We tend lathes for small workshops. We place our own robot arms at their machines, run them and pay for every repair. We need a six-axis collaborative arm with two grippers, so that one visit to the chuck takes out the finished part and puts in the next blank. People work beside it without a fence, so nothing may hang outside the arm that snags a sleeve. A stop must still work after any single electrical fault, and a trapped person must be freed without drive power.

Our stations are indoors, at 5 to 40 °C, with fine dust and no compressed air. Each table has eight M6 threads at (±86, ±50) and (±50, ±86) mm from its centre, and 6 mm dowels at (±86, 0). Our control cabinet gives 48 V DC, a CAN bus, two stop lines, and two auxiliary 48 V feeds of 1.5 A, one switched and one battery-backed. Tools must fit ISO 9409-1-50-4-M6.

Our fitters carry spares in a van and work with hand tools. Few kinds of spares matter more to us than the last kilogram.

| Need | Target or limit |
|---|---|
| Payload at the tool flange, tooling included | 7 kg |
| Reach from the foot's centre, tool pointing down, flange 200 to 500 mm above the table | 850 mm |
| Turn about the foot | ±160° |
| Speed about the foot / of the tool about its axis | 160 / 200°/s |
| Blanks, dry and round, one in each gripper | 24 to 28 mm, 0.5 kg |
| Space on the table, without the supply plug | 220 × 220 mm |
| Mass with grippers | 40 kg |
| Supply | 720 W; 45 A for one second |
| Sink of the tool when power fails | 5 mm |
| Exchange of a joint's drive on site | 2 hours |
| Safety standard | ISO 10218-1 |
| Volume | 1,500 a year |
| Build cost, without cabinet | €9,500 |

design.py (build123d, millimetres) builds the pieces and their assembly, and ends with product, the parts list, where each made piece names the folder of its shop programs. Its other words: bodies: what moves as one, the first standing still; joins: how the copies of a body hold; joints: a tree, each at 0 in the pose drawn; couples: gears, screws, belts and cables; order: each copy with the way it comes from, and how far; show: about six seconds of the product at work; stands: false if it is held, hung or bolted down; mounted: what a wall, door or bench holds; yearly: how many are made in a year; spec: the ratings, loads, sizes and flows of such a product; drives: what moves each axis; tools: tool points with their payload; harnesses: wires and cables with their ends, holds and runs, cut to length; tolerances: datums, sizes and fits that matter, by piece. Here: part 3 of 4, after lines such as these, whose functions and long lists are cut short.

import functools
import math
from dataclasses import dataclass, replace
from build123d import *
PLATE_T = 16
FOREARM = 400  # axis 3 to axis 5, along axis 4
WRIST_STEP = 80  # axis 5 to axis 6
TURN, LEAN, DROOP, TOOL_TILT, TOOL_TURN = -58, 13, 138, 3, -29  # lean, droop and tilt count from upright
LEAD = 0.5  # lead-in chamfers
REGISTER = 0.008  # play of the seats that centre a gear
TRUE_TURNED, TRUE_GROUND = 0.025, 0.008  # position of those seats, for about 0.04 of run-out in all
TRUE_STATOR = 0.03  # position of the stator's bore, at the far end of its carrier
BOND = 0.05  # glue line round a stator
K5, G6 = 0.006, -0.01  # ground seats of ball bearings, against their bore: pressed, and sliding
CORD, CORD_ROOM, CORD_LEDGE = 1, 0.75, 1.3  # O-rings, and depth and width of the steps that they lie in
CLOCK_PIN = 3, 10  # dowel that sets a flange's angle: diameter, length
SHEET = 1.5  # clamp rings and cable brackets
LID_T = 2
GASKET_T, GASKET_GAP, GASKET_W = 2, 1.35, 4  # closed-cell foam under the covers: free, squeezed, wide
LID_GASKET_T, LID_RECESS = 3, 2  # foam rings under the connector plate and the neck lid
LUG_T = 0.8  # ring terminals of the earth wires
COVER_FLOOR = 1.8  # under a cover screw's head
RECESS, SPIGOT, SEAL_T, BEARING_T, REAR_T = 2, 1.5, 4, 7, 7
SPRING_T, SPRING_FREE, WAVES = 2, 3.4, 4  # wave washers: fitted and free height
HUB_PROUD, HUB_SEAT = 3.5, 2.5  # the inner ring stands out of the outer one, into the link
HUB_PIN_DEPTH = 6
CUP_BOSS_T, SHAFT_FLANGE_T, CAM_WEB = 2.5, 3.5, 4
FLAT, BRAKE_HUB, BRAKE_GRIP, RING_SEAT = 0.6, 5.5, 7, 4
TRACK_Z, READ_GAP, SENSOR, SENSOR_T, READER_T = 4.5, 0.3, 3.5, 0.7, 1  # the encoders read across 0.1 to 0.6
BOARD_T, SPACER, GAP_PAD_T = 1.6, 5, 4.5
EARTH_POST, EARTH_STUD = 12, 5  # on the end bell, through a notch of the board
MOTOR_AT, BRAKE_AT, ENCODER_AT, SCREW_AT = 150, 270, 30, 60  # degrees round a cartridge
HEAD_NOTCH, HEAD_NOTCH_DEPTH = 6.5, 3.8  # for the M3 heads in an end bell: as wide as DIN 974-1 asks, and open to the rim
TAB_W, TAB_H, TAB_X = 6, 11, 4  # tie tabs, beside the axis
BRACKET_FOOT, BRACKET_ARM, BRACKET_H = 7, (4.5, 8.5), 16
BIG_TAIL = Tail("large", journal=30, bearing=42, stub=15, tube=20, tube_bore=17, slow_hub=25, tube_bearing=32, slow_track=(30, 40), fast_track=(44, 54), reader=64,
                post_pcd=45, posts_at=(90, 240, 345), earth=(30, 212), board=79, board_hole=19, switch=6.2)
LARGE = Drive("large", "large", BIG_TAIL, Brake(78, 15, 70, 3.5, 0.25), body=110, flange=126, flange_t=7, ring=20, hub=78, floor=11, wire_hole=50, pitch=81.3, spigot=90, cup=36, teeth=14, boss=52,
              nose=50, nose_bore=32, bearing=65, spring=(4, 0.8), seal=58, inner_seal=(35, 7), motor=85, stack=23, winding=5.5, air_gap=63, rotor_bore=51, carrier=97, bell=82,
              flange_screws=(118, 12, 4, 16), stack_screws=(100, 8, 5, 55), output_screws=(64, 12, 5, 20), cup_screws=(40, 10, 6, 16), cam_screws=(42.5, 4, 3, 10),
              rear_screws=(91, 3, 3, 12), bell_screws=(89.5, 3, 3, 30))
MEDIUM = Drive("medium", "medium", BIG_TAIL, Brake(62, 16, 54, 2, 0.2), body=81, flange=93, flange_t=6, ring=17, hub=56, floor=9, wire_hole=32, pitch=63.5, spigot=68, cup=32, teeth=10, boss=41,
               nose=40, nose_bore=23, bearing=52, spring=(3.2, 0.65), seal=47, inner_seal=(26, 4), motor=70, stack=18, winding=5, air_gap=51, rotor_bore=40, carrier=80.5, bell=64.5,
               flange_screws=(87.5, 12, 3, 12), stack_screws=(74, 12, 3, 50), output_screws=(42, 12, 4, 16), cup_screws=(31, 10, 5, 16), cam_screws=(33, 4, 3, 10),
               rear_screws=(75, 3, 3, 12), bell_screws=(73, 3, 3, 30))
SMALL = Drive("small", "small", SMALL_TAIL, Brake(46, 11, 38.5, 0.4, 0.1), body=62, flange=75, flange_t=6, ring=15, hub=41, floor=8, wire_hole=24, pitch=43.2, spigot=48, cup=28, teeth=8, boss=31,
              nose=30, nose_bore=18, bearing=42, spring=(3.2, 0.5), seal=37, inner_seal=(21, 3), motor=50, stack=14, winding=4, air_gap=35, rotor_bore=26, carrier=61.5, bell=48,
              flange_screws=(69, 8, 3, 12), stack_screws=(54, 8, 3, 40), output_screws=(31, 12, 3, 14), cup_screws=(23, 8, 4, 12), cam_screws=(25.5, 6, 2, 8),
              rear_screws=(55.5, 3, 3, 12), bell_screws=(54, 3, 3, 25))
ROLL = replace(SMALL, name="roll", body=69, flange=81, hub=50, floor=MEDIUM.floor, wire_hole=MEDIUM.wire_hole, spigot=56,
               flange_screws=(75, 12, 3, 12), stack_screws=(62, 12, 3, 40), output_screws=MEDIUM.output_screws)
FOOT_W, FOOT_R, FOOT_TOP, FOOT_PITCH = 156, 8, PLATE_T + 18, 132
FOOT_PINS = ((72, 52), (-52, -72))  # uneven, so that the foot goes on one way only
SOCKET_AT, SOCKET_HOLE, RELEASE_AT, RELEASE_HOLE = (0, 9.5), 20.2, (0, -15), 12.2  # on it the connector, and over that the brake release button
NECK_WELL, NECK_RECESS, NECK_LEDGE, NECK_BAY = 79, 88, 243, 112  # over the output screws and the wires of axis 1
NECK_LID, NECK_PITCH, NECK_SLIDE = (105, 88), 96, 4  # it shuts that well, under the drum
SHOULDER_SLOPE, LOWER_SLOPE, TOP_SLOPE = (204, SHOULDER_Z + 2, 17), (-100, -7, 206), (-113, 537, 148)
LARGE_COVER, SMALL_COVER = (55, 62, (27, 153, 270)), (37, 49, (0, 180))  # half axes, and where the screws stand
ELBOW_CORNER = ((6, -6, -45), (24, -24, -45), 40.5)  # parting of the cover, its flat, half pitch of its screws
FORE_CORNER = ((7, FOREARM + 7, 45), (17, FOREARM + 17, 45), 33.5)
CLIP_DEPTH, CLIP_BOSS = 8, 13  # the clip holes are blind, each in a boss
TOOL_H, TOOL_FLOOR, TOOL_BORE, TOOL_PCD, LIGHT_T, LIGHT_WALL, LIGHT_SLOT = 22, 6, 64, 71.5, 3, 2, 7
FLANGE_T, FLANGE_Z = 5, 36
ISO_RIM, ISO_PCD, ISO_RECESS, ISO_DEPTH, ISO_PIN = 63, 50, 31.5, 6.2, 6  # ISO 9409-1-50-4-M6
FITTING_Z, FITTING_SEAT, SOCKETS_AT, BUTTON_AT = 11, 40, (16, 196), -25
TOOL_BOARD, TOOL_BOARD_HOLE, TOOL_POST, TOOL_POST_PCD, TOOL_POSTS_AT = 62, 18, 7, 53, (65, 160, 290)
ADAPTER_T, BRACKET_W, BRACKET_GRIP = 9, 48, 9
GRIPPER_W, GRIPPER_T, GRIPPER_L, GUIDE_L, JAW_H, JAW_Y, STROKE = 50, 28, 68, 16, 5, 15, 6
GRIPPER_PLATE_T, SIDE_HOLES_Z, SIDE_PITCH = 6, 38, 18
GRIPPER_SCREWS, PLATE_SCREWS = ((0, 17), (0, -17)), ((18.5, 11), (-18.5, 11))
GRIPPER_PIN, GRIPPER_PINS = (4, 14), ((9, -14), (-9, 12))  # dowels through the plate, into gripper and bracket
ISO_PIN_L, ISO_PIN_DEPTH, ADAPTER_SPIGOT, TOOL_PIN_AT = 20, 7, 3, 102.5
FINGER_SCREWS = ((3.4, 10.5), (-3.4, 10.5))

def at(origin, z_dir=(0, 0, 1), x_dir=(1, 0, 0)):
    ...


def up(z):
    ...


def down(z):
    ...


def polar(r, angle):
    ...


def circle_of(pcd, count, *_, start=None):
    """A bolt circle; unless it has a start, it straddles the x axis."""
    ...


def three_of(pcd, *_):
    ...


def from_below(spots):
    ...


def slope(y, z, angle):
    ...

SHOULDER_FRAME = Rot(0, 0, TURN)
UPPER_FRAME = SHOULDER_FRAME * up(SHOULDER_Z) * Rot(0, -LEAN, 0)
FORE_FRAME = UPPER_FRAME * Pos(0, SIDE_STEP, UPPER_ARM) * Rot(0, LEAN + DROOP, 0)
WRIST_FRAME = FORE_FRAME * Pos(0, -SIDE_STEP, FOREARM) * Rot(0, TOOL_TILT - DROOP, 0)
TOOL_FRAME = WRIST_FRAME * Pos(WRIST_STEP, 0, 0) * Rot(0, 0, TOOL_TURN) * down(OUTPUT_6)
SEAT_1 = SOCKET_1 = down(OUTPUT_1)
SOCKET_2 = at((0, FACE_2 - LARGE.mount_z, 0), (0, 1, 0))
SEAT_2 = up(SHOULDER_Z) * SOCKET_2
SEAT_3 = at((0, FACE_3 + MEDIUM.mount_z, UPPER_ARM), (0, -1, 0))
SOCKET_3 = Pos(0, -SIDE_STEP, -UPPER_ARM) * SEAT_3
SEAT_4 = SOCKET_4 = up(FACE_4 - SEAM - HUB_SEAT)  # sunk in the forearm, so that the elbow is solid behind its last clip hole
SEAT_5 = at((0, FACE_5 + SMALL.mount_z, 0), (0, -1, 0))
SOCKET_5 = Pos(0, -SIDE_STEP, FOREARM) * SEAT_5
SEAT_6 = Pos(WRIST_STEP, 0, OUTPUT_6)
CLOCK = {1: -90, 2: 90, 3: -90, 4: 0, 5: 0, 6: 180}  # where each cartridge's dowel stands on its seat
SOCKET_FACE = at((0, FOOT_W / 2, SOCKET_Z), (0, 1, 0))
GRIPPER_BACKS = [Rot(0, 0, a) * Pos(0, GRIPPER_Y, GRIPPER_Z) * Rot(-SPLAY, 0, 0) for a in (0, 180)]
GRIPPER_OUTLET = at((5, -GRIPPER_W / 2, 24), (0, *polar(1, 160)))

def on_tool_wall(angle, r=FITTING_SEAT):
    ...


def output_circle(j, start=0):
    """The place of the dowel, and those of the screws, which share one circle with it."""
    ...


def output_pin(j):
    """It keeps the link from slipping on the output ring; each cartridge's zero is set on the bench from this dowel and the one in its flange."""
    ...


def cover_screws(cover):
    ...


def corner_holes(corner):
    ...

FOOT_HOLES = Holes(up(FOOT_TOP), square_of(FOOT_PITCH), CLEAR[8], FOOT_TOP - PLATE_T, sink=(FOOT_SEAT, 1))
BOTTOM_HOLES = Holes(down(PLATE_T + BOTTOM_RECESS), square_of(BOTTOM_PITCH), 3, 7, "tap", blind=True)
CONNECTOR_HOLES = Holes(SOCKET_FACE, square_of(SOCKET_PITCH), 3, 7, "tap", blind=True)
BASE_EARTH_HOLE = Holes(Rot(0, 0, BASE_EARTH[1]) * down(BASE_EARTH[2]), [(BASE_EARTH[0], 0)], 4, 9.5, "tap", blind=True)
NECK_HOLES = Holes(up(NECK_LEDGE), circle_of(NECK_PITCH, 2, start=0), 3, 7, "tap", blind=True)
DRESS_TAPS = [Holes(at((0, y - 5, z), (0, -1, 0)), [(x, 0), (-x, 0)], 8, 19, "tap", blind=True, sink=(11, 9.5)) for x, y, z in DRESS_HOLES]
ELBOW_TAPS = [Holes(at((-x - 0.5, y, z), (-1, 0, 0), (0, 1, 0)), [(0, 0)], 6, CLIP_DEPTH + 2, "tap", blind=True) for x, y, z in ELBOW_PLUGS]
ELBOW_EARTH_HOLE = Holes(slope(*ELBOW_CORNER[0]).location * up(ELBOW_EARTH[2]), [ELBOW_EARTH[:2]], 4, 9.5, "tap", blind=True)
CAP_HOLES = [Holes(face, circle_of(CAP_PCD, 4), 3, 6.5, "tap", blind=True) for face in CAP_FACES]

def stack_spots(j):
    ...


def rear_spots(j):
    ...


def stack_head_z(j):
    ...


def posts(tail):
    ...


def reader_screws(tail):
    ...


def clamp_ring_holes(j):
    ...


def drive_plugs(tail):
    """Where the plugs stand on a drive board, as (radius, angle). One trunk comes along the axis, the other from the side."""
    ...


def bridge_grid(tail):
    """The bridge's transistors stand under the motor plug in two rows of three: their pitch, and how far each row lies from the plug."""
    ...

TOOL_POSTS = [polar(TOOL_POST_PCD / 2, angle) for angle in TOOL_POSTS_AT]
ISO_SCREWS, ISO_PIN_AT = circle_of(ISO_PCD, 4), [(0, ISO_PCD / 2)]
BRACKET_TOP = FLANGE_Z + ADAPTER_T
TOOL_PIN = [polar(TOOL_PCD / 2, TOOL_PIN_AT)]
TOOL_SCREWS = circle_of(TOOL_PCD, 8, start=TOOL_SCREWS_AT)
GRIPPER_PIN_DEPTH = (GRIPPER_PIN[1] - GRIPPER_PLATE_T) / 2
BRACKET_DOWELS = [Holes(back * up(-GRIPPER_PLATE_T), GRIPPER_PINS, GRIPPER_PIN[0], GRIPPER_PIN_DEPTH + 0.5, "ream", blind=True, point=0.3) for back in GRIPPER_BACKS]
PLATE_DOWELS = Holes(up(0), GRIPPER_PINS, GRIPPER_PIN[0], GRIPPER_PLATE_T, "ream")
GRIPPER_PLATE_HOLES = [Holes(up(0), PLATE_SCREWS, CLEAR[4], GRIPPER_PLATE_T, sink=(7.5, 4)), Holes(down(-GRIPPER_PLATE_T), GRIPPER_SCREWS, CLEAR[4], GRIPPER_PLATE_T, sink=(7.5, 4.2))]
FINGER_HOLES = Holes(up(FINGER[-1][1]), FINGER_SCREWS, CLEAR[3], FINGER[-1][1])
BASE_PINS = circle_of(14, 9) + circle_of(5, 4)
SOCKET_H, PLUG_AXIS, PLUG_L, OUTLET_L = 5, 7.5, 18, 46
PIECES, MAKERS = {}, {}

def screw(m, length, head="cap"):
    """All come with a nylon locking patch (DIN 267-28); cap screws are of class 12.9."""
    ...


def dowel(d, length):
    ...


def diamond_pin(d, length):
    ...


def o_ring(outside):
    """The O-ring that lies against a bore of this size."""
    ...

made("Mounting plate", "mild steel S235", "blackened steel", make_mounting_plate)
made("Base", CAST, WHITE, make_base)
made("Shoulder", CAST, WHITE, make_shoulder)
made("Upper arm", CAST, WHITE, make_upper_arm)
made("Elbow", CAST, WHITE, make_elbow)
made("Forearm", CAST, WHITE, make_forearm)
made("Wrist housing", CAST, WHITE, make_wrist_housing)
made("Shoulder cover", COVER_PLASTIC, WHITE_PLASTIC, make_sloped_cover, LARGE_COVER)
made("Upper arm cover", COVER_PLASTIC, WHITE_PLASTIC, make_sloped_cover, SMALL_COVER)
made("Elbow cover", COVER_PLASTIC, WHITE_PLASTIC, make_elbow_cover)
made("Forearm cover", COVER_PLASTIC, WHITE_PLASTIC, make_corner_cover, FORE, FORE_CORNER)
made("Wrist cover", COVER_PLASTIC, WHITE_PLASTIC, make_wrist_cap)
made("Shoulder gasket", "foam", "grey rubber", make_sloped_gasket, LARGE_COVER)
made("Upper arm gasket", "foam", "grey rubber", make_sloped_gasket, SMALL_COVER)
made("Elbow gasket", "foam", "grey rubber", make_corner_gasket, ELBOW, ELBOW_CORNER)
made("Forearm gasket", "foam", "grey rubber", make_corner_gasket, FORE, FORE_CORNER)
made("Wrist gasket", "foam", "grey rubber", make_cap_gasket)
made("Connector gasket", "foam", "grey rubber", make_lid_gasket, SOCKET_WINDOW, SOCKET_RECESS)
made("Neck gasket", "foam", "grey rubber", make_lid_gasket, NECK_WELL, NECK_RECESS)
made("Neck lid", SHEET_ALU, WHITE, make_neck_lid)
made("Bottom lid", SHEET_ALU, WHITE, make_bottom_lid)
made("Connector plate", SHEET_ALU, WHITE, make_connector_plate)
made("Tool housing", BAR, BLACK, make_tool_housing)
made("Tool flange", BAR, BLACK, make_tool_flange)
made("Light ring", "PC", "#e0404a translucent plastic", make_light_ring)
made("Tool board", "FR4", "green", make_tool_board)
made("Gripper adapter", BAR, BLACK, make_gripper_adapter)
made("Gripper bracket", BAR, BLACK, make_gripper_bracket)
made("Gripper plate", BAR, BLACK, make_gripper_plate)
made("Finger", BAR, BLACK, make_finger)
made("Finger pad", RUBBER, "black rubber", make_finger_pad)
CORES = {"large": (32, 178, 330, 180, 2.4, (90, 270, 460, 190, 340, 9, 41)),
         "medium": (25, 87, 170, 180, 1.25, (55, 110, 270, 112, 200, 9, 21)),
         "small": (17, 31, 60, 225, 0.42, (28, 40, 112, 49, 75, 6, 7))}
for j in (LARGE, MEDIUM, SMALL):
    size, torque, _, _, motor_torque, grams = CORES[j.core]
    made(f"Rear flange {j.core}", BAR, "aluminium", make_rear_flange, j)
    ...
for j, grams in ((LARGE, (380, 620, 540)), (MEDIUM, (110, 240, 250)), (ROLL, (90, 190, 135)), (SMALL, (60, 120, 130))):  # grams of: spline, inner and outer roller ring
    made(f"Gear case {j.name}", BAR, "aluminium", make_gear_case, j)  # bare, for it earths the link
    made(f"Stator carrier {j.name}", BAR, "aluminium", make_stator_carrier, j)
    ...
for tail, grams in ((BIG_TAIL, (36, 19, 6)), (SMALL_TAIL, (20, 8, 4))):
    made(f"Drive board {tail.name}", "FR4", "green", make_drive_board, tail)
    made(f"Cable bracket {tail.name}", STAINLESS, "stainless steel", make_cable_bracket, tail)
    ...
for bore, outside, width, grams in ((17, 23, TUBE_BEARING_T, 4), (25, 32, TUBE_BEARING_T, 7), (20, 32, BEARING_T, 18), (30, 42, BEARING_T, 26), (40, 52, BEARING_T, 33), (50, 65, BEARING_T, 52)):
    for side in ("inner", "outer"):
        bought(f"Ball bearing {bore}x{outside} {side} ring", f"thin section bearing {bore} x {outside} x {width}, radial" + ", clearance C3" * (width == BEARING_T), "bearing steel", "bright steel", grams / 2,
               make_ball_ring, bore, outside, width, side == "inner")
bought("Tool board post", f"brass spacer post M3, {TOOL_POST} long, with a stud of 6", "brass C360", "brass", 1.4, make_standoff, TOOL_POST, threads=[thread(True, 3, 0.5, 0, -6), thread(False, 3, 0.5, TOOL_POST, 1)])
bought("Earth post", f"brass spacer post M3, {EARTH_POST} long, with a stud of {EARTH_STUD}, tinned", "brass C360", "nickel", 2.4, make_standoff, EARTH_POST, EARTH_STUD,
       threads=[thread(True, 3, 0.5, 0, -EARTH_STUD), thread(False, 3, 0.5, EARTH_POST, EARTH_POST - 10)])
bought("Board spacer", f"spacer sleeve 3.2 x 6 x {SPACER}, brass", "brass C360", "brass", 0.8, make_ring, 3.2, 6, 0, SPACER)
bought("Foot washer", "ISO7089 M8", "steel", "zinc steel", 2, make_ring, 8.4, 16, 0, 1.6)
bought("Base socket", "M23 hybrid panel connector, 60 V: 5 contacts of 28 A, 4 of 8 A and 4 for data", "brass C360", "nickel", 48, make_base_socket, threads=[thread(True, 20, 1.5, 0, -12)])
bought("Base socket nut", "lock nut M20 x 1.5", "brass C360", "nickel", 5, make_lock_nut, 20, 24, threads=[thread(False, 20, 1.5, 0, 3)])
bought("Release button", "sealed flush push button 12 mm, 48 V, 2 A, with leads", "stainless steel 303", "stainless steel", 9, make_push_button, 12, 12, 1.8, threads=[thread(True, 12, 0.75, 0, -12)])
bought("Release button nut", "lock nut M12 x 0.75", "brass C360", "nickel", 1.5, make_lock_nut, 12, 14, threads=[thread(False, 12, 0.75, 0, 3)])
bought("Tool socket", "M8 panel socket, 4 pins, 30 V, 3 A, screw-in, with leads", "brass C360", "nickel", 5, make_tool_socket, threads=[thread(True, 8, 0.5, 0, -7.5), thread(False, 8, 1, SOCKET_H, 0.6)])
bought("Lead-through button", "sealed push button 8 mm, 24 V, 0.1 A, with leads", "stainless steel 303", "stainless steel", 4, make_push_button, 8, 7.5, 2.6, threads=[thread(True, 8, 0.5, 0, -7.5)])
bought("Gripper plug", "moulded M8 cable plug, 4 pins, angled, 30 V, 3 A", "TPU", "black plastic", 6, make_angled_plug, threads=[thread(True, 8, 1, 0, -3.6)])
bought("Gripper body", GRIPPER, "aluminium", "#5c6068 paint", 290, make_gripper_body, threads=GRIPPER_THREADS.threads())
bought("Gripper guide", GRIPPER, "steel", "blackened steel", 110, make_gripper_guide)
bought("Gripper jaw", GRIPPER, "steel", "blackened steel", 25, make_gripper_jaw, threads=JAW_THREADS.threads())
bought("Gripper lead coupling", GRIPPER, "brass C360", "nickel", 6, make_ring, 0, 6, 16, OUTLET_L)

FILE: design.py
# ---------------------------------------------------------------- copies, in the order of assembly
PLACES, BODIES, JOINS, ORDER, JOINTS, COUPLES, DRIVES = {}, {"base": []}, [], [], [], [], []
BACK, FRONT = (0, 0, 1), (0, 0, -1)


def point(frame, *xyz):
    return [round(v, 3) for v in (frame * Pos(*xyz)).position]


def way(frame, *xyz):
    return [round(v, 6) for v in (frame * Pos(*xyz)).position - frame.position]


def place(name, body, frame, spots=((0, 0),)):
    """Sets copies of a piece on a body, and gives their names."""
    names = []
    for spot in spots:
        PLACES.setdefault(name, []).append(frame * Pos(*spot))
        names.append(f"{name}-{len(PLACES[name])}")
    BODIES.setdefault(body, []).extend(names)
    return names


def put(steps, names, frame, side=BACK, travel=150):
    steps.append({"put": names, "from": way(frame, *side), "travel": travel})
    return names[0]


def fit(steps, name, body, frame, spots=((0, 0),), side=BACK, travel=150):
    return put(steps, place(name, body, frame, spots), frame, side, travel)


def group(steps, name, inner, frame, side, travel=200):
    steps.append({"group": name, "steps": inner})
    put(steps, ["@" + name], frame, side, travel)


def ball_bearing(steps, bore, outside, frame, held, turning, side=BACK):
    rings = place(f"Ball bearing {bore}x{outside} outer ring", held, frame) + place(f"Ball bearing {bore}x{outside} inner ring", turning, frame)
    put(steps, rings, frame, side)
    return rings


def build_motor(n, j, frame, held, rotor):
    """No press loads the balls: a sleeve backs the front inner ring through the bore of the seal, which goes in last."""
    steps, shaft_steps, c = [], [], {}
    carrier = fit(steps, f"Stator carrier {j.name}", held, frame)
    fit(steps, f"Wave washer {j.core}", held, frame * up(j.bearing_z - SPRING_T))
    front = ball_bearing(steps, j.nose, j.bearing, frame * up(j.bearing_z), held, rotor)
    c["stator"] = fit(steps, f"Motor stator {j.core}", held, frame)
    c["shaft"] = fit(shaft_steps, f"Rotor shaft {j.core}", rotor, frame)
    c["rotor"] = fit(shaft_steps, f"Motor rotor {j.core}", rotor, frame)
    inner_seal = fit(shaft_steps, f"Inner seal {j.core}", rotor, frame * down(j.carrier_z + j.inner_seal[1] + LEAD))
    group(steps, f"rotor set {n}", shaft_steps, frame, BACK)
    fit(steps, f"Rear flange {j.core}", held, frame)
    fit(steps, screw(*j.rear_screws[2:]), held, frame * up(j.step_z), rear_spots(j))
    rear = ball_bearing(steps, j.tail.journal, j.tail.bearing, frame * up(j.rear_z), held, rotor)
    seal = fit(steps, f"Motor seal {j.core}", held, frame * down(j.seal_z))
    c["cam"] = fit(steps, f"Wave generator {j.core}", rotor, frame, side=FRONT)
    fit(steps, screw(*j.cam_screws[2:]), rotor, frame * down(j.carrier_z - CAM_WEB), circle_of(*j.cam_screws))
    fit(steps, o_ring(j.spigot), held, frame * up(j.cup_z + CORD_ROOM / 2), side=FRONT)
    brake = [place(f"Brake {part} {j.core}", body, frame * up(j.brake_z))[0] for part, body in (("magnet", held), ("hub", rotor), ("disc", rotor))]
    c["brake"] = put(steps, brake, frame)
    fit(steps, screw(3, 12), held, frame * up(j.brake_z + BRAKE_GRIP), three_of(j.brake.pcd))
    fast_ring = fit(steps, f"Motor encoder ring {j.tail.name}", rotor, frame * up(j.shaft_end))
    # Lip seals and dowels have their nominal sizes; their interference is in the oversize that they are sold with
    JOINS.extend([[seal, carrier, "press"], [inner_seal, c["shaft"], "press"], [front[1], c["shaft"], "press"], [rear[1], c["shaft"], "press"],
                  [c["stator"], carrier, "glue"], [c["rotor"], c["shaft"], "glue"], [brake[1], c["shaft"], "glue"], [fast_ring, c["shaft"], "glue"]])
    return steps, c


def build_gear(steps, n, j, frame, held, output, driven, thinner):
    """Roller bearing, cup, output shaft, case and circular spline. Three lip seals and four O-rings shut the grease in."""
    tube_steps = []
    rollers = place(f"Output bearing outer ring {j.name}", held, frame) + place(f"Output bearing inner ring {j.name}", driven, output)
    put(steps, rollers, frame)
    hub_pin = fit(steps, diamond_pin(output_pin(j), j.output_screws[3] - thinner), driven, output * down(HUB_PIN_DEPTH), output_circle(j)[0])
    seal = fit(steps, f"Output seal {j.name}", held, frame * up(HUB_PROUD), side=FRONT)
    sleeve = fit(steps, f"Cable sleeve {j.name}", driven, output, side=FRONT)
    fit(steps, f"Friction shim {j.core}", driven, output)
    cup = fit(steps, f"Flexspline {j.core}", driven, output)
    tube = fit(tube_steps, f"Output shaft {j.core}", driven, output)
    flange = fit(tube_steps, f"Shaft flange {j.core}", driven, output)
    fit(tube_steps, f"Shaft liner {j.core}", driven, output)
    fit(tube_steps, o_ring(j.tail.tube_nose), driven, output * up(j.tube_z + CORD_LEDGE / 2), side=FRONT)
    group(steps, f"output shaft {n}", tube_steps, output, BACK)
    fit(steps, screw(*j.cup_screws[2:]), driven, output * up(j.ring + CUP_BOSS_T + SHAFT_FLANGE_T), circle_of(*j.cup_screws))
    fit(steps, o_ring(j.spigot), held, frame * up(j.ring + CORD_ROOM / 2))
    case = fit(steps, f"Gear case {j.name}", held, frame)
    pin = fit(steps, dowel(*CLOCK_PIN), held, frame * up(j.case_z), [(j.flange_screws[0] / 2, 0)], side=FRONT)
    fit(steps, o_ring(j.spigot), held, frame * up(j.spline_z - SPIGOT - CORD_ROOM / 2))
    fit(steps, f"Spline shim {j.name}", held, frame)
    fit(steps, f"Circular spline {j.name}", held, frame)
    JOINS.extend([*pair, "press"] for pair in ((seal, rollers[0]), (sleeve, rollers[1]), (flange, tube), (pin, case), (hub_pin, rollers[1])))
    return {"cup": cup, "tube": tube}


def build_drive(order, n, j, seat, held, output, driven, thinner=0):
    """Builds cartridge n and screws it into the link that holds it; its output is turned as the driven link stands."""
    steps, bell_steps, tail, frame = [], [], j.tail, seat * Rot(0, 0, CLOCK[n])
    gear = build_gear(steps, n, j, frame, held, output, driven, thinner)
    motor_steps, c = build_motor(n, j, frame, held, f"rotor {n}")
    group(steps, f"motor {n}", motor_steps, frame, BACK)
    fit(steps, screw(*j.stack_screws[2:]), held, frame * down(stack_head_z(j)), stack_spots(j))
    slow_ring = fit(steps, f"Output encoder ring {tail.name}", driven, output * up(j.shaft_end))  # a setting plate holds it flush with the motor's ring while its bond cures
    bell = fit(bell_steps, f"End bell {j.core}", held, frame)
    steady = ball_bearing(bell_steps, tail.slow_hub, tail.tube_bearing, frame * up(j.reader_z), held, driven, FRONT)
    c["reader"] = fit(bell_steps, f"Encoder reader {tail.name}", held, frame * up(j.reader_z), side=FRONT)
    fit(bell_steps, screw(2, 5), held, frame * down(j.reader_z - READER_T), reader_screws(tail))  # the reading gap is gauged before the bell goes on
    group(steps, f"end bell {n}", bell_steps, frame, BACK)
    fit(steps, screw(*j.bell_screws[2:]), held, frame * up(j.bell_z - HEAD_NOTCH_DEPTH), three_of(*j.bell_screws))
    pads = place(f"Gap pad {tail.name}", held, frame * up(j.bell_z) * Rot(0, 0, MOTOR_AT), [(drive_plugs(tail)["motor"][0], side * bridge_grid(tail)[1]) for side in (1, -1)])
    put(steps, pads, frame)
    c["earth"] = fit(steps, "Earth post", held, frame * up(j.bell_z), [polar(*tail.earth)])
    fit(steps, "Board spacer", held, frame * up(j.bell_z), posts(tail))
    fit(steps, f"Wire guide {tail.name}", held, frame * up(j.board_z))
    c["board"] = fit(steps, f"Drive board {tail.name}", held, frame * up(j.board_z))
    top = frame * up(j.board_z + BOARD_T)
    fit(steps, screw(3, 12), held, top, posts(tail)[1:])
    fit(steps, screw(3, 10), held, frame * up(j.bell_z + EARTH_POST + 2 * LUG_T), [polar(*tail.earth)])
    c["bracket"] = fit(steps, f"Cable bracket {tail.name}", held, top)
    c["built"] = fit(steps, screw(3, 12), held, top * up(SHEET), posts(tail)[:1])
    group(order, f"drive {n}", steps, frame, FRONT)
    c["fitted"] = fit(order, screw(*j.flange_screws[2:]), held, frame * down(j.case_z), circle_of(*j.flange_screws))
    JOINS.extend([[slow_ring, gear["tube"], "glue"], [steady[0], bell, "glue"], *([pad, bell, "glue"] for pad in pads)])
    return {**c, **gear, "n": n, "size": j, "frame": frame, "output": output, "held": held, "driven": driven, "thinner": thinner}


def close_joint(order, drive, parent, limits, angle):
    """Screws the driven link to a cartridge's output, and lists the axis; limits and angle are the controller's."""
    n, j, frame, thinner = drive["n"], drive["size"], drive["frame"], drive["thinner"]
    drive["clamp frame"] = floor = drive["output"] * Rot(0, 0, 90) * down(thinner - j.floor)
    drive["clamp"] = fit(order, f"Clamp ring {MEDIUM.name if j is ROLL else j.name}", drive["driven"], floor)
    drive["closed"] = fit(order, screw(j.output_screws[2], j.output_screws[3] - thinner), drive["driven"], floor * up(SHEET), clamp_ring_holes(j)[0].spots)
    child, sense = (drive["driven"], 1) if parent == drive["held"] else (drive["held"], -1)
    line = {"type": "hinge", "at": point(frame, 0, 0, j.ring / 2), "axis": AXES[n]}
    JOINTS.append({"name": f"axis {n}", "on": parent, "moves": child, **line, "range": [limit - angle for limit in limits]})
    JOINTS.append({"name": f"motor {n}", "on": drive["held"], "moves": f"rotor {n}", **line, "at": point(frame, 0, 0, j.stator_z)})
    COUPLES.append({"follows": f"motor {n}", "drive": f"axis {n}", "ratio": -100 * sense, "between": [drive["cam"], drive["cup"]], "unit": True})
    _, rated, peak, speed, *_ = CORES[j.core]
    DRIVES.append({"joint": f"axis {n}", "by": [drive["stator"], drive["rotor"]], "rated": rated, "peak": peak, "speed": speed, "brake": True})


def close_cover(name, body, face, spots, length=8):
    fit(ORDER, f"{name} gasket", body, face)
    fit(ORDER, f"{name} cover", body, face * up(GASKET_GAP))
    fit(ORDER, screw(3, length, "button"), body, face * up(GASKET_GAP + COVER_FLOOR), spots, travel=40)


def build_gripper(n, back):
    steps, plate_steps, jaws = [], [], [back * Rot(0, 0, a) * up(GRIPPER_L + GUIDE_L + JAW_H) for a in (0, 180)]
    bodies = [f"gripper {n} outer jaw", f"gripper {n} inner jaw"]
    unit = place("Gripper body", "tool", back) + place("Gripper guide", "tool", back) + place("Gripper lead coupling", "tool", back * GRIPPER_OUTLET)
    slides = [place("Gripper jaw", body, jaw)[0] for body, jaw in zip(bodies, jaws)]
    put(steps, unit + slides, back)
    plate = fit(plate_steps, "Gripper plate", "tool", back)
    pins = place(dowel(*GRIPPER_PIN), "tool", back * up(-GRIPPER_PLATE_T - GRIPPER_PIN_DEPTH), GRIPPER_PINS)
    put(plate_steps, pins, back)
    group(steps, f"gripper plate {n}", plate_steps, back, FRONT)
    JOINS.extend([pin, plate, "press"] for pin in pins)
    fit(steps, screw(4, 8), "tool", back * down(GRIPPER_PLATE_HOLES[1].sink[1] - GRIPPER_PLATE_T), GRIPPER_SCREWS)
    for name, body, jaw in zip((f"grip {n}", f"grip {n} mate"), bodies, jaws):
        finger_steps = []
        finger = fit(finger_steps, "Finger", body, jaw)
        JOINS.append([fit(finger_steps, "Finger pad", body, jaw, side=(0, -1, 0), travel=30), finger, "glue"])
        group(steps, f"finger of {name}", finger_steps, jaw, BACK, 150)
        fit(steps, screw(3, 16), body, jaw * FINGER_HOLES.face, FINGER_SCREWS)
        JOINTS.append({"name": name, "type": "slide", "on": "tool", "moves": body, "at": point(jaw, 0, JAW_Y, -JAW_H), "axis": way(jaw, 0, -1, 0), "range": [0, STROKE]})
    group(ORDER, f"gripper {n}", steps, back, BACK, 60)
    fit(ORDER, screw(4, 10), "tool", back * up(-GRIPPER_PLATE_HOLES[0].sink[1]), PLATE_SCREWS)
    COUPLES.append({"follows": f"grip {n} mate", "drive": f"grip {n}", "ratio": 1, "between": slides[::-1], "unit": True})
    DRIVES.append({"joint": f"grip {n}", "by": [unit[1], slides[0]], "rated": 140, "peak": 140, "speed": 40, "brake": True})


AXES = {1: [0, 0, 1], 2: way(UPPER_FRAME, 0, 1, 0), 3: way(UPPER_FRAME, 0, 1, 0), 4: way(FORE_FRAME, 0, 0, 1), 5: way(FORE_FRAME, 0, 1, 0), 6: way(TOOL_FRAME, 0, 0, 1)}
WORLD = Location()

# Base, with axis 1
base_steps, socket_steps = [], []
fit(base_steps, "Base", "base", WORLD)

D1 = build_drive(base_steps, 1, LARGE, SEAT_1, "base", SHOULDER_FRAME * SOCKET_1, "shoulder")
fit(base_steps, screw(4, 10), "base", BASE_EARTH_HOLE.face * up(2 * LUG_T), BASE_EARTH_HOLE.spots)
fit(base_steps, "Connector gasket", "base", SOCKET_FACE * up(-LID_RECESS))
fit(socket_steps, "Connector plate", "base", SOCKET_FACE)
for name, spot in (("Base socket", SOCKET_AT), ("Release button", RELEASE_AT)):
    fit(socket_steps, name, "base", SOCKET_FACE * up(LID_T), [spot])
    fit(socket_steps, f"{name} nut", "base", SOCKET_FACE * down(0), from_below([spot]))
group(base_steps, "connector", socket_steps, SOCKET_FACE, BACK)
fit(base_steps, screw(3, 8, "button"), "base", SOCKET_FACE * up(LID_T), CONNECTOR_HOLES.spots)
ORDER.extend(base_steps)

# Shoulder, with axis 2
fit(ORDER, "Shoulder", "shoulder", SHOULDER_FRAME)
close_joint(ORDER, D1, "base", (-180, 180), TURN)
for name, below in (("Neck gasket", LID_RECESS), ("Neck lid", 0)):  # their rear edges slide in under the seat ring
    ORDER.append({"put": place(name, "shoulder", SHOULDER_FRAME * up(NECK_LEDGE - below)), "path": [[0, 0, below + 1.5], way(SHOULDER_FRAME, 0, -NECK_SLIDE, 0), [0, 0, 170]]})
fit(ORDER, screw(3, 8, "button"), "shoulder", SHOULDER_FRAME * up(NECK_LEDGE + LID_T), NECK_HOLES.spots)
D2 = build_drive(ORDER, 2, LARGE, SHOULDER_FRAME * SEAT_2, "shoulder", UPPER_FRAME * SOCKET_2, "upper arm")
fit(ORDER, "Bottom lid", "base", BOTTOM_HOLES.face)
fit(ORDER, screw(3, 8, "button"), "base", BOTTOM_HOLES.face * up(LID_T), BOTTOM_HOLES.spots)
plate_steps = []
fit(plate_steps, "Mounting plate", "base", WORLD)
JOINS.extend([fit(plate_steps, dowel(6, 14), "base", up(PLATE_T - 9), [spot]), "Mounting plate-1", "press"] for spot in FOOT_PINS)
group(ORDER, "plate", plate_steps, WORLD, FRONT)
for x, y in FOOT_HOLES.spots:
    for name, z in (("Foot washer", FOOT_TOP - 1), (screw(8, 30), FOOT_TOP + 0.6)):
        ORDER.append({"put": place(name, "base", up(z), [(x, y)]), "path": [[0, 0, 40], [4 * x, 4 * y, 0]]})

# Upper arm, with axis 3
fit(ORDER, "Upper arm", "upper arm", UPPER_FRAME, side=(0, -1, 0))
close_joint(ORDER, D2, "shoulder", (-110, 110), -LEAN)  # further round, the upper arm would meet the column
for holes in DRESS_TAPS:
    fit(ORDER, screw(8, 8, "set"), "upper arm", UPPER_FRAME * holes.face * up(1.5 - holes.sink[1]), holes.spots, travel=30)
D3 = build_drive(ORDER, 3, MEDIUM, UPPER_FRAME * SEAT_3, "upper arm", FORE_FRAME * SOCKET_3, "elbow")

# Elbow and forearm, with axis 4
fit(ORDER, "Elbow", "elbow", FORE_FRAME, side=(0, 1, 0))
close_joint(ORDER, D3, "upper arm", (-225, 85), LEAN + DROOP - 90)
for holes in ELBOW_TAPS:
    fit(ORDER, screw(6, CLIP_DEPTH, "set"), "elbow", FORE_FRAME * holes.face * up(-0.5), travel=30)  # flush when it stops in the thread's run-out
fit(ORDER, screw(4, 10), "elbow", FORE_FRAME * ELBOW_EARTH_HOLE.face * up(2 * LUG_T), ELBOW_EARTH_HOLE.spots)
forearm_steps = []
fit(forearm_steps, "Forearm", "forearm", FORE_FRAME)
D4 = build_drive(forearm_steps, 4, ROLL, FORE_FRAME * SEAT_4, "forearm", FORE_FRAME * SOCKET_4, "elbow")
group(ORDER, "forearm", forearm_steps, FORE_FRAME, BACK, 60)
close_joint(ORDER, D4, "elbow", (-180, 180), 0)

# Wrist, with axes 5 and 6
wrist_steps = []
fit(wrist_steps, "Wrist housing", "wrist", WRIST_FRAME)
D5 = build_drive(wrist_steps, 5, SMALL, WRIST_FRAME * SEAT_5, "wrist", FORE_FRAME * SOCKET_5, "forearm")
D6 = build_drive(wrist_steps, 6, SMALL, WRIST_FRAME * SEAT_6, "wrist", TOOL_FRAME * down(0), "tool", thinner=SMALL.floor - TOOL_FLOOR)
group(ORDER, "wrist", wrist_steps, WRIST_FRAME * SEAT_5, BACK, 60)
close_joint(ORDER, D5, "forearm", (-180, 180), 180 + TOOL_TILT - DROOP)

# Tool housing and flange
housing_steps, flange_steps = [], []
fit(housing_steps, "Tool housing", "tool", TOOL_FRAME)
JOINS.append([fit(housing_steps, dowel(*CLOCK_PIN), "tool", TOOL_FRAME * up(TOOL_H + FLANGE_T - CLOCK_PIN[1]), TOOL_PIN), "Tool housing-1", "press"])
group(ORDER, "tool housing", housing_steps, TOOL_FRAME, BACK)
close_joint(ORDER, D6, "wrist", (-270, 270), -TOOL_TURN)
for angle in SOCKETS_AT:
    fit(ORDER, "Tool socket", "tool", TOOL_FRAME * on_tool_wall(angle), travel=30)
fit(ORDER, "Lead-through button", "tool", TOOL_FRAME * on_tool_wall(BUTTON_AT), travel=30)
fit(ORDER, "Tool board post", "tool", TOOL_FRAME * up(TOOL_FLOOR), TOOL_POSTS)
fit(ORDER, "Tool board", "tool", TOOL_FRAME * up(TOOL_FLOOR + TOOL_POST))
TOOL_WIRED = fit(ORDER, screw(3, 6), "tool", TOOL_FRAME * up(TOOL_FLOOR + TOOL_POST + BOARD_T), TOOL_POSTS)
JOINS.append([fit(ORDER, "Light ring", "tool", TOOL_FRAME), "Tool housing-1", "glue"])
fit(flange_steps, "Tool flange", "tool", TOOL_FRAME)
JOINS.append([fit(flange_steps, diamond_pin(ISO_PIN, ISO_PIN_L), "tool", TOOL_FRAME * Pos(*ISO_PIN_AT[0], FLANGE_Z - ISO_PIN_DEPTH) * Rot(0, 0, 90)), "Tool flange-1", "press"])
group(ORDER, "tool flange", flange_steps, TOOL_FRAME, BACK, 150)
fit(ORDER, screw(3, 6), "tool", TOOL_FRAME * up(TOOL_H + FLANGE_T - 3), TOOL_SCREWS)

# Covers
close_cover("Shoulder", "shoulder", SHOULDER_FRAME * slope(*SHOULDER_SLOPE).location, cover_screws(LARGE_COVER))
close_cover("Shoulder", "upper arm", UPPER_FRAME * slope(*LOWER_SLOPE).location, cover_screws(LARGE_COVER))
close_cover("Upper arm", "upper arm", UPPER_FRAME * slope(*TOP_SLOPE).location, cover_screws(SMALL_COVER))
close_cover("Elbow", "elbow", FORE_FRAME * corner_holes(ELBOW_CORNER).face, corner_holes(ELBOW_CORNER).spots)
close_cover("Forearm", "forearm", FORE_FRAME * corner_holes(FORE_CORNER).face, corner_holes(FORE_CORNER).spots)
for holes in CAP_HOLES:
    close_cover("Wrist", "wrist", WRIST_FRAME * holes.face, holes.spots)

# Grippers
fit(ORDER, "Gripper adapter", "tool", TOOL_FRAME)
fit(ORDER, "Gripper bracket", "tool", TOOL_FRAME)
fit(ORDER, screw(6, 25), "tool", TOOL_FRAME * up(BRACKET_TOP + BRACKET_GRIP), ISO_SCREWS)
for n, back in enumerate(GRIPPER_BACKS, 1):
    build_gripper(n, TOOL_FRAME * back)
PLUG_FRAMES = [TOOL_FRAME * on_tool_wall(angle) * up(SOCKET_H) * Rot(0, 0, swing) for angle, swing in zip(SOCKETS_AT, (-30, 90))]
for frame in PLUG_FRAMES:
    fit(ORDER, "Gripper plug", "tool", frame, travel=30)


# ---------------------------------------------------------------- wiring
# Rails: 48 V, 15 A (45 A for a second) from the control cabinet, which has the 15 A fuse and the braking resistor. As far as axis 6 the trunk is good for that fuse:
#   AWG16 PTFE wires, XT30 plugs at J1 and J2, and 2 oz planes. Wrist and grippers draw 11.5 A of it at their ratings. A 2 A fuse in a holder guards the tool's outlet, J8.
#   Brake feed: 1.2 A, fused in the cabinet at 1.5 A; 48 V for 0.2 s to open the brakes, then 24 V to hold them. It runs with stop lines and bus through J6 and J7.
#   Each drive board makes 12 V, 0.3 A for its gate drivers and 3.3 V, 0.2 A for its logic and encoders, from either rail. The tool board makes 3.3 V, and 24 V, 0.8 A for each gripper.
# Earth: a wire as thick as the supply's goes by ring terminals from the socket to a screw in the base, and on to the post of each end bell and a screw in the elbow.
# Motors: a three-phase bridge on the joint's own board, at J3 (MR30: 15 A, 30 A at peaks). They draw 14.3, 7 and 3.2 A at rated torque, and 27, 14 and 6 A at peak.
# Brakes: between the brake feed and a low-side switch, at J4. A 30 V clamp empties the coil, so that a brake closes in 0.03 s. Motor and output encoders: two BiSS-C ports, at J5.
# Stop: category 1. The drives ramp down and hold the arm until their brakes have closed; after 0.6 s the cabinet's safety timer breaks two lines, STO_A and STO_B
#   (48 V, limited to 50 mA), and the brake feed. Either line alone takes the supply from all gate drivers and from both grippers, whose brakes keep the work.
#   Each board reads both its switches back, and drops its brake when they disagree; the cabinet tries the lines in turn.
# Brake release: the button over the base socket joins the cabinet's battery-backed release line (1.5 A fuse) to the brake feed. The boards then run on that feed with
#   both stop lines off, and pulse their brakes, so that the arm gives way a few millimetres at a time.
# Bus: CAN, a twisted pair as far as axis 6, ended on the tool board. Grippers: tool board J2 and J3, by the M8 sockets, with high-side outputs. Lead-through button: tool board J4. There is no fan.
HARNESSES = []
# Nets in the order of the pins; neither stop line lies beside a supply or beside the other
PINS = {"power": ("GND", "+48V"),
        "signal": ("STO_A", "CANH", "+48V_BRAKE", "+48V_BRAKE", "CANL", "STO_B"),
        "earth": ("PE",),
        "tool": ("+48V_TOOL", None, "GND"),
        "tool board": ("+48V", "GND", "STO_A", "PE", "STO_B", "CANH", "CANL"),
        "socket": ("+48V", "GND", "PE", None, None, "+48V_BRAKE", "+48V_BRAKE", "+48V_BRAKE", "+48V_RELEASE", "STO_A", "CANH", "STO_B", "CANL")}
REFS = {"axis power": "J1", "side power": "J2", "axis signal": "J6", "side signal": "J7", "axis tool": "J8"}
COLOURS = {"+48V": "red", "GND": "black", "PE": "green-yellow", "+48V_BRAKE": "orange", "STO_A": "yellow", "STO_B": "violet", "CANH": "white", "CANL": "blue"}
TRUNK_WIRE, TRUNK_D = "AWG16 PTFE flex", 5.1
GRIPPER_CORES = (("+24V{}", "brown", 0.5), ("OPEN_{}", "white", 0.01), ("GND", "blue", 0.5), ("CLOSE_{}", "black", 0.01))


def harness(name, after, ends, holds, *runs, **conductors):
    HARNESSES.append({"name": name, "after": after, "ends": ends, "holds": holds, "runs": list(runs), **conductors})


def sleeved(*via):
    return {"via": list(via), "cover": "braid"}


def points(frame, *places):
    return [point(frame, *xyz) for xyz in places]


def lead(unit, frame, pitch):
    return {"on": unit, "by": "lead", "at": point(frame, 0, 0, 0), "out": way(frame, 0, 0, 1), "row": way(frame, 0, 1, 0), "pitch": pitch}


def unit_leads(drive):
    """Motor, brake and encoder leads come up through the notches of the joint's own board."""
    j, edge = drive["size"], drive["size"].tail.board / 2
    top, plugs, big = j.board_z + BOARD_T, drive_plugs(j.tail), j.tail is BIG_TAIL
    gauge, amps, lengths = {"large": (16, 14.3, (94, 65, 51)), "medium": (18, 7, (94, 66, 51)), "small": (22, 3.2, (88, 62, 44))}[j.core]
    units = {"motor": ("stator", "J3", MOTOR_AT, Pos(j.motor / 2 - 4, 0, j.leads_z), 26 if big else 24, 2.1 if big else 1.3,
                       [(net, f"AWG{gauge} PTFE {colour}", amps) for net, colour in zip("UVW", ("brown", "black", "grey"))]),
             "brake": ("brake", "J4", BRAKE_AT, at((j.brake.d / 2, 0, j.brake_z + 7), (1, 0, 0), (0, 0, 1)), 18, 1, [("+48V_BRAKE", "AWG26 PTFE orange", j.brake.amps), ("BRAKE", "AWG26 PTFE blue", j.brake.amps)]),
             "encoder": ("reader", "J5", ENCODER_AT, Pos(edge - 2.5, 0, j.reader_z), 14, 0.75,
                         [(net, f"AWG30 PTFE {colour}", 0.05) for net, colour in zip(("+3V3", "GND", "MA1", "SLO1", "MA2", "SLO2"), ("red", "black", "yellow", "green", "violet", "white"))])}
    for (name, (unit, ref, angle, outlet, rise, pitch, wires)), length in zip(units.items(), lengths):
        frame, plug = drive["frame"] * Rot(0, 0, angle), polar(plugs[name][0], plugs[name][1] - angle)
        path = [(max(edge - 2.5, j.brake.d / 2 + 3), 0, j.brake_z + 4)] * (name == "motor") + [(edge - 2.2, 0, top + 3), ((edge - 2.2 + plug[0]) / 2, plug[1] / 2, top + rise)]
        ends = {"unit": lead(drive[unit], frame * outlet, pitch), "plug": {"board": drive["board"], "ref": ref, "fitted_in_place": name == "motor"}}
        harness(f"Axis {drive['n']} {name}", drive["built"], ends, {}, ["unit", length, *points(frame, *path), "plug"],
                wires=[[net, f"unit.{pin}", f"plug.{pin}", *wire] for pin, (net, *wire) in enumerate(wires, 1)])


def contacts(ends, net):
    """The pins that carry a net, in ends that are named for their kind."""
    return [f"{end}.{pin}" for end in ends for kind, nets in PINS.items() if end.endswith(kind) for pin, name in enumerate(nets, 1) if name == net]


def earth_wire(first, second, wire=TRUNK_WIRE):
    return ["PE", first, second, f"{wire} {COLOURS['PE']}", 0]


def trunk(first, second, amps, wire=TRUNK_WIRE, paired=True):
    """Supply, brake feed, stop lines and bus between two sets of ends."""
    sizes = {"+48V": (wire, amps), "GND": (wire, amps), "+48V_BRAKE": ("AWG26 flex", 0.6), "STO_A": ("AWG26 flex", 0.01), "STO_B": ("AWG26 flex", 0.01)}
    bus = {net: (*contacts(first, net)[0].split("."), *contacts(second, net)[0].split(".")) for net in ("CANH", "CANL")}
    if not paired:
        sizes |= dict.fromkeys(bus, ("AWG26 flex", 0.05))
    wires = [[net, a, b, f"{size} {COLOURS[net]}", load] for net, (size, load) in sizes.items() for a, b in zip(contacts(first, net), contacts(second, net))]
    pair = {"kind": "2x0.08 twisted pair, robot flex", "d": 1.5, "from": bus["CANH"][0], "to": bus["CANH"][2], "cores": [[net, a, b, COLOURS[net], 0.05] for net, (_, a, _, b) in bus.items()]}
    return wires, [pair] * paired


def lug(on, face, upper, angle, **when):
    """One of the two ring terminals under an earth screw."""
    frame = face * up(upper * LUG_T) * Rot(0, 0, angle)
    return {"on": on, "by": f"ring M{3 if 'post' in on else 4}", "at": point(frame, 0, 0, 0), "out": way(frame, 1, 0, 0), "row": way(frame, 0, 0, 1), **when}


def post_top(drive):
    radius, angle = drive["size"].tail.earth
    return drive["frame"] * Rot(0, 0, angle) * Pos(radius, 0, drive["size"].bell_z + EARTH_POST)


def trunk_ends(drive, side, supply="power", **when):
    """A trunk's two plugs and its ring terminal at a drive."""
    n, keyed = drive["n"], "the trunk sockets have the same order of pins, and a swap does no harm"
    plugs = {f"{n} {kind}": {"board": drive["board"], "ref": REFS[f"{side} {kind}"], "keyed": keyed, **when} for kind in (supply, "signal")}
    return {**plugs, f"{n} earth": lug(drive["earth"], post_top(drive), side == "side", 130 if side == "side" else -130, **when)}


def axis_ties(drive, bundle, **when):
    """A tie on each side of a joint: between them the loose wires twist along its axis."""
    n, frame, floor = drive["n"], drive["frame"] * up(drive["size"].board_z + BOARD_T), drive["clamp frame"]
    return {f"bracket {n}": {"tie": drive["bracket"], "at": point(frame, TAB_X + SHEET - bundle / 2, 0, BRACKET_H - 3), "along": way(frame, 0, 0, 1), **when},
            f"clamp {n}": {"tie": drive["clamp"], "at": point(floor, TAB_X - bundle / 2, 0, TAB_H - 5), "along": way(floor, 0, 0, 1)}}


def axis_tails(drive, supply="power"):
    """The bows from the cable bracket to the two sockets and the earth post beside it."""
    n, j = drive["n"], drive["size"]
    plugs, (radius, angle) = drive_plugs(j.tail), j.tail.earth
    lengths = (34, 52, 55) if j.tail is BIG_TAIL else (31 if supply == "power" else 47, 38, 50)
    spots = {supply: plugs[f"axis {supply}"], "signal": plugs["axis signal"], "earth": (radius - 7, angle - 35)}
    return [[f"{n} {kind}", length, point(drive["frame"], *polar(r / 2, towards), j.board_z + BOARD_T + 19 + r / 3), f"bracket {n}"] for (kind, (r, towards)), length in zip(spots.items(), lengths)]


def taped(link, frame, *xyz):  # a cable tie on a bonded mount
    return {"by": "tape", "on": link, "at": point(frame, *xyz), "along": way(frame, 0, 0, 1)}


for drive in (D1, D2, D3, D4, D5, D6):
    unit_leads(drive)
socket_back, button_back = (SOCKET_FACE * Pos(*spot) * down(LID_T - 12) for spot in (SOCKET_AT, RELEASE_AT))
base_earth, elbow_earth = (frame * hole.face * Pos(*hole.spots[0]) for frame, hole in ((WORLD, BASE_EARTH_HOLE), (FORE_FRAME, ELBOW_EARTH_HOLE)))


def trunk_harness(name, after, first, second, amps, holds, runs, more_ends=None, more_wires=None, **how):
    wires, cables = trunk(first, second, amps, **how)
    wires += more_wires or [earth_wire(*contacts(first | second, "PE"))]
    harness(name, after, first | second | (more_ends or {}), holds, *runs, wires=wires, cables=cables)


def over(drive, *places):
    """Points over a drive board, as (radius, angle, height)."""
    return [point(drive["frame"], *polar(r, angle), drive["size"].board_z + BOARD_T + z) for r, angle, z in places]


inlet = {"socket": {**lead("Base socket-1", socket_back, 3), "pins": {str(k): point(socket_back, *spot, 0) for k, spot in enumerate(BASE_PINS, 1)}}}
feed = trunk_ends(D1, "side")
harness("Earth strap", D1["fitted"], {"base": lug("Base-1", base_earth, True, 215), "bell": feed.pop("1 earth")}, {}, ["base", 62, "bell"], wires=[earth_wire("base.1", "bell.1")])
trunk_harness("Base feed", "@connector", inlet, feed, 15, {"fork": {"at": [0, 55, 42], "along": [0, -0.2, -1]}},
              [["socket", 20, "fork", 42, [0, 45, 28], "1 power"], ["fork", 40, "1 signal"], ["fork", 42, "base"], ["button", 50, [8, 52, 66], "socket"]],
              {"button": lead("Release button-1", button_back, 3), "base": lug("Base-1", base_earth, False, 140)},
              [earth_wire(*contacts(inlet, "PE"), "base.1"), ["+48V_RELEASE", *contacts(inlet, "+48V_RELEASE"), "button.1", "AWG24 flex grey", 1.2],
               ["+48V_BRAKE", "button.2", contacts(inlet, "+48V_BRAKE")[-1], "AWG24 flex orange", 1.2]])
trunk_harness("Trunk 1", D1["closed"], trunk_ends(D1, "axis"), trunk_ends(D2, "side", after=D2["fitted"]), 15,
              {**axis_ties(D1, TRUNK_D), "neck": taped("Shoulder-1", SHOULDER_FRAME * slope(112, 257, 3).location, 0, 0, 0), "keel": taped("Shoulder-1", SHOULDER_FRAME * at((0, 172, 263.4), (0, 1, 0)), 0, 0, 0)},
              [*axis_tails(D1), ["bracket 1", 188, "clamp 1"], sleeved("clamp 1", 128, *points(SHOULDER_FRAME, (0, 14, 235), (0, 42, 230), (0, 80, 252)), "neck", 63, "keel"),
               ["keel", 52, "2 power"], ["keel", 48, "2 signal"], ["keel", 108, *over(D2, (38, 310, 20), (33, 260, 14)), "2 earth"]])
trunk_harness("Trunk 2", D2["closed"], trunk_ends(D2, "axis"), trunk_ends(D3, "side", after=D3["fitted"]), 15,
              {**axis_ties(D2, TRUNK_D), "low": taped("Upper arm-1", UPPER_FRAME, 0, -42.5, 120), "high": taped("Upper arm-1", UPPER_FRAME, 0, -132.7, 465)},
              [*axis_tails(D2), ["bracket 2", 188, "clamp 2"], sleeved("clamp 2", 148, *points(UPPER_FRAME, (0, -30, 15), (0, -46, 80)), "low", 370, "high"),
               ["high", 64, "3 power"], ["high", 74, "3 signal"], ["high", 125, *over(D3, (36, 310, 24), (33, 260, 14)), "3 earth"]])
trunk_harness("Trunk 3", D4["closed"], trunk_ends(D3, "axis"), trunk_ends(D4, "axis", after=D4["built"]), 11.5, axis_ties(D3, TRUNK_D) | axis_ties(D4, TRUNK_D, after=D4["built"]),
              [*axis_tails(D3), ["bracket 3", 172, "clamp 3", 85, "clamp 4", 154, "bracket 4"], *axis_tails(D4), ["clamp 3", 50, "elbow in"], ["clamp 4", 98, "elbow out"]],
              {"elbow in": lug("Elbow-1", elbow_earth, False, 215), "elbow out": lug("Elbow-1", elbow_earth, True, 160)}, [earth_wire("3 earth.1", "elbow in.1"), earth_wire("elbow out.1", "4 earth.1")])
trunk_harness("Trunk 4", D5["closed"], trunk_ends(D4, "side", after=D4["built"]), trunk_ends(D5, "axis"), 8.1, {"wall": taped("Forearm-1", FORE_FRAME, 0, -36.1, 285), **axis_ties(D5, TRUNK_D)},
              [["4 power", 88, "wall"], ["4 signal", 103, "wall"], ["4 earth", 98, "wall"], sleeved("wall", 142, point(FORE_FRAME, 0, -2, FOREARM - 12), "clamp 5"), ["clamp 5", 153, "bracket 5"], *axis_tails(D5)])
trunk_harness("Trunk 5", D6["fitted"], trunk_ends(D5, "side"), trunk_ends(D6, "side"), 4.7,
              {"passage": {**taped("Wrist housing-1", WRIST_FRAME * at((WRIST_STEP / 2, -15.8, 15.8), (1, 0, 0), (0, 1, 0)), 0, 0, 0), "after": "Wrist housing-1"}},
              [*([f"5 {kind}", length, *points(WRIST_FRAME, (25, -60, 0), (33.5, -44, 3)), "passage"] for kind, length in (("power", 78), ("signal", 97))),
               ["5 earth", 101, *points(WRIST_FRAME, (22, -58, -12), (33, -42, -6)), "passage"],
               *([f"6 {kind}", length, *points(WRIST_FRAME, (55, 0, 60), (46.5, -3, 44)), "passage"] for kind, length in (("power", 83), ("signal", 78), ("earth", 98)))])
trunk_harness("Trunk 6", D6["closed"], trunk_ends(D6, "axis", "tool"), {"tool board": {"board": "Tool board-1", "ref": "J1", "after": TOOL_WIRED}}, 1.2, axis_ties(D6, 3.2),
              [*axis_tails(D6, "tool"), ["bracket 6", 151, "clamp 6", 23, point(TOOL_FRAME, -1, 5, 19), "tool board"]], {},
              [["+48V_TOOL>+48V", "6 tool.1", "tool board.1", "AWG24 PTFE red", 1.2], earth_wire("6 earth.1", *contacts(["tool board"], "PE"), "AWG24 PTFE")],
              wire="AWG24 PTFE", paired=False)  # axis 6 twists too far for a laid pair

# Sockets and button of the tool housing, and the grippers' cables outside it
fittings = [(f"Tool socket-{n}", angle, [(net.format(side), f"AWG26 PTFE {colour}", amps) for net, colour, amps in GRIPPER_CORES]) for n, side, angle in zip((1, 2), "AB", SOCKETS_AT)]
fittings.append(("Lead-through button-1", BUTTON_AT, [("BUTTON", "AWG28 PTFE white", 0.01), ("GND", "AWG28 PTFE black", 0.01)]))
for ref, (unit, angle, wires) in enumerate(fittings, 2):
    back = TOOL_FRAME * on_tool_wall(angle) * Rot(0, 0, 90) * down(-7.5)
    ends = {"unit": lead(unit, back, 1.2), "plug": {"board": "Tool board-1", "ref": f"J{ref}", "keyed": "the leads reach only their own socket", "fitted_in_place": True}}
    harness(f"{unit} leads", TOOL_WIRED, ends, {}, ["unit", 13, "plug"], wires=[[net, f"unit.{pin}", f"plug.{pin}", *wire] for pin, (net, *wire) in enumerate(wires, 1)])
GRIPPER_CABLE = 4
# length and way from the plug to the bracket, y of the hold there, length and way on to the gripper
CABLE_WAYS = ((192, ((30, 60, -7), (2, 77, 10), (-24, 60, 36)), 6, 165, ((-30, -22, 120), (-18, -28, 158), (0, -8, 172))),
              (56, (), -6, 160, ((-40, -18, 120), (-44, -12, 158), (-22, 0, 172))))
for n, (side, plug, back, (first, above, y, second, below)) in enumerate(zip("AB", PLUG_FRAMES, GRIPPER_BACKS, CABLE_WAYS), 1):
    outlet = TOOL_FRAME * back * GRIPPER_OUTLET
    ends = {"plug": {"on": f"Tool socket-{n}", "drawn": f"Gripper plug-{n}", "by": "M8 4", "at": point(plug, PLUG_L, 0, PLUG_AXIS), "out": way(plug, 1, 0, 0), "keyed": "both tool sockets are wired alike"},
            "gripper": {"on": f"Gripper lead coupling-{n}", "by": "mould", "at": point(outlet, 0, 0, OUTLET_L), "out": way(outlet, 0, 0, 1)}}
    harness(f"Gripper cable {n}", "Gripper plug-2", ends, {"bracket": taped("Gripper bracket-1", TOOL_FRAME, -(BRACKET_W + GRIPPER_CABLE) / 2 - 0.3, y, 72)},
            ["plug", first, *points(TOOL_FRAME, *above), "bracket", second, *points(TOOL_FRAME, *below), "gripper"],
            cables=[{"kind": "4x0.25 robot cable", "d": GRIPPER_CABLE, "from": "plug", "to": "gripper", "cores": [[net.format(side), str(pin), str(pin), *core] for pin, (net, *core) in enumerate(GRIPPER_CORES, 1)]}])


# ---------------------------------------------------------------- tolerances
def register(d, z, size, position=TRUE_TURNED):
    """A seat that centres a gear; those of one piece are finished in one chucking."""
    return {"at": [0, 0, z], "d": d, "size": size, "position": position}


TOLERANCES = {name: {"features": [{"at": point(holes.face, *spot, -2), "d": holes.d, "size": "H7", "position": 0.02} for holes in groups for spot in holes.spots]}
              for name, groups in (("Gripper plate", [PLATE_DOWELS]), ("Gripper bracket", BRACKET_DOWELS))}
for j in (LARGE, MEDIUM, ROLL, SMALL):
    TOLERANCES[f"Gear case {j.name}"] = {"datums": [[j.body / 2 - 1, 0, j.ring], [j.body / 2, 0, j.ring - 1]], "features": [register(j.body, j.ring - 1, "H6"), register(j.spigot, j.case_end - 1, "H6")]}
    TOLERANCES[f"Stator carrier {j.name}"] = {"datums": [[j.body / 2 - 2, 0, j.carrier_z], [j.spigot / 2, 0, j.carrier_z + 1]],
                                              "features": [register(j.spigot, j.carrier_z + 1, "H6"), register(j.bearing + REGISTER, j.bearing_z + 1, "JS6"), register(j.motor + BOND, j.rear_z - 1, "H6", TRUE_STATOR)]}
    TOLERANCES[f"Rear flange {j.core}"] = {"features": [register(j.motor + BOND - REGISTER, j.rear_z - 1, "h6"), register(j.tail.bearing + REGISTER, j.rear_z + 1, "JS6")]}
    journals = (j.seal_track, j.cup_z, "h5"), (j.nose + K5, j.bearing_z + 1, "js5"), (j.tail.journal + K5, j.rear_z + 1, "js5")
    TOLERANCES[f"Rotor shaft {j.core}"] = {"features": [register(*journal, TRUE_GROUND) for journal in journals]}


def copies(name):
    shape = MAKERS[name]()
    return [frame * shape for frame in PLACES[name]]


if __name__ == "__main__":
    assembly = Compound(children=[
        *copies("Mounting plate"),  # Mounting plate
        *copies("Base"),  # Base
        *copies("Shoulder"),  # Shoulder
        *copies("Upper arm"),  # Upper arm
        *copies("Elbow"),  # Elbow
        *copies("Forearm"),  # Forearm
        *copies("Wrist housing"),  # Wrist housing
        *copies("Shoulder cover"),  # Shoulder cover
        *copies("Upper arm cover"),  # Upper arm cover
        *copies("Elbow cover"),  # Elbow cover
        *copies("Forearm cover"),  # Forearm cover
        *copies("Wrist cover"),  # Wrist cover
        *copies("Shoulder gasket"),  # Shoulder gasket
        *copies("Upper arm gasket"),  # Upper arm gasket
        *copies("Elbow gasket"),  # Elbow gasket
        *copies("Forearm gasket"),  # Forearm gasket
        *copies("Wrist gasket"),  # Wrist gasket
        *copies("Connector gasket"),  # Connector gasket
        *copies("Neck gasket"),  # Neck gasket
        *copies("Neck lid"),  # Neck lid
        *copies("Bottom lid"),  # Bottom lid
        *copies("Connector plate"),  # Connector plate
        *copies("Tool housing"),  # Tool housing
        *copies("Tool flange"),  # Tool flange
        *copies("Light ring"),  # Light ring
        *copies("Tool board"),  # Tool board
        *copies("Gripper adapter"),  # Gripper adapter
        *copies("Gripper bracket"),  # Gripper bracket
        *copies("Gripper plate"),  # Gripper plate
        *copies("Finger"),  # Finger
        *copies("Finger pad"),  # Finger pad
        *copies("Rear flange large"),  # Rear flange large
        *copies("End bell large"),  # End bell large
        *copies("Rotor shaft large"),  # Rotor shaft large
        *copies("Output shaft large"),  # Output shaft large
        *copies("Shaft flange large"),  # Shaft flange large
        *copies("Clamp ring large"),  # Clamp ring large
        *copies("Flexspline large"),  # Flexspline large
        *copies("Wave generator large"),  # Wave generator large
        *copies("Motor stator large"),  # Motor stator large
        *copies("Motor rotor large"),  # Motor rotor large
        *copies("Brake magnet large"),  # Brake magnet large
        *copies("Brake hub large"),  # Brake hub large
        *copies("Brake disc large"),  # Brake disc large
        *copies("Friction shim large"),  # Friction shim large
        *copies("Motor seal large"),  # Motor seal large
        *copies("Inner seal large"),  # Inner seal large
        *copies("Wave washer large"),  # Wave washer large
        *copies("Shaft liner large"),  # Shaft liner large
        *copies("Rear flange medium"),  # Rear flange medium
        *copies("End bell medium"),  # End bell medium
        *copies("Rotor shaft medium"),  # Rotor shaft medium
        *copies("Output shaft medium"),  # Output shaft medium
        *copies("Shaft flange medium"),  # Shaft flange medium
        *copies("Clamp ring medium"),  # Clamp ring medium
        *copies("Flexspline medium"),  # Flexspline medium
        *copies("Wave generator medium"),  # Wave generator medium
        *copies("Motor stator medium"),  # Motor stator medium
        *copies("Motor rotor medium"),  # Motor rotor medium
        *copies("Brake magnet medium"),  # Brake magnet medium
        *copies("Brake hub medium"),  # Brake hub medium
        *copies("Brake disc medium"),  # Brake disc medium
        *copies("Friction shim medium"),  # Friction shim medium
        *copies("Motor seal medium"),  # Motor seal medium
        *copies("Inner seal medium"),  # Inner seal medium
        *copies("Wave washer medium"),  # Wave washer medium
        *copies("Shaft liner medium"),  # Shaft liner medium
        *copies("Rear flange small"),  # Rear flange small
        *copies("End bell small"),  # End bell small
        *copies("Rotor shaft small"),  # Rotor shaft small
        *copies("Output shaft small"),  # Output shaft small
        *copies("Shaft flange small"),  # Shaft flange small
        *copies("Clamp ring small"),  # Clamp ring small
        *copies("Flexspline small"),  # Flexspline small
        *copies("Wave generator small"),  # Wave generator small
        *copies("Motor stator small"),  # Motor stator small
        *copies("Motor rotor small"),  # Motor rotor small
        *copies("Brake magnet small"),  # Brake magnet small
        *copies("Brake hub small"),  # Brake hub small
        *copies("Brake disc small"),  # Brake disc small
        *copies("Friction shim small"),  # Friction shim small
        *copies("Motor seal small"),  # Motor seal small
        *copies("Inner seal small"),  # Inner seal small
        *copies("Wave washer small"),  # Wave washer small
        *copies("Shaft liner small"),  # Shaft liner small
        *copies("Gear case large"),  # Gear case large
        *copies("Stator carrier large"),  # Stator carrier large
        *copies("Cable sleeve large"),  # Cable sleeve large
        *copies("Circular spline large"),  # Circular spline large
        *copies("Spline shim large"),  # Spline shim large
        *copies("Output bearing inner ring large"),  # Output bearing inner ring large
        *copies("Output bearing outer ring large"),  # Output bearing outer ring large
        *copies("Output seal large"),  # Output seal large

        *copies("Gear case medium"),  # Gear case medium
        *copies("Stator carrier medium"),  # Stator carrier medium
        *copies("Cable sleeve medium"),  # Cable sleeve medium
        *copies("Circular spline medium"),  # Circular spline medium
        *copies("Spline shim medium"),  # Spline shim medium
        *copies("Output bearing inner ring medium"),  # Output bearing inner ring medium
        *copies("Output bearing outer ring medium"),  # Output bearing outer ring medium
        *copies("Output seal medium"),  # Output seal medium
        *copies("Gear case roll"),  # Gear case roll
        *copies("Stator carrier roll"),  # Stator carrier roll
        *copies("Cable sleeve roll"),  # Cable sleeve roll
        *copies("Circular spline roll"),  # Circular spline roll
        *copies("Spline shim roll"),  # Spline shim roll
        *copies("Output bearing inner ring roll"),  # Output bearing inner ring roll
        *copies("Output bearing outer ring roll"),  # Output bearing outer ring roll
        *copies("Output seal roll"),  # Output seal roll
        *copies("Gear case small"),  # Gear case small
        *copies("Stator carrier small"),  # Stator carrier small
        *copies("Cable sleeve small"),  # Cable sleeve small
        *copies("Circular spline small"),  # Circular spline small
        *copies("Spline shim small"),  # Spline shim small
        *copies("Output bearing inner ring small"),  # Output bearing inner ring small
        *copies("Output bearing outer ring small"),  # Output bearing outer ring small
        *copies("Output seal small"),  # Output seal small
        *copies("Drive board large"),  # Drive board large
        *copies("Cable bracket large"),  # Cable bracket large
        *copies("Wire guide large"),  # Wire guide large
        *copies("Motor encoder ring large"),  # Motor encoder ring large
        *copies("Output encoder ring large"),  # Output encoder ring large
        *copies("Encoder reader large"),  # Encoder reader large
        *copies("Gap pad large"),  # Gap pad large
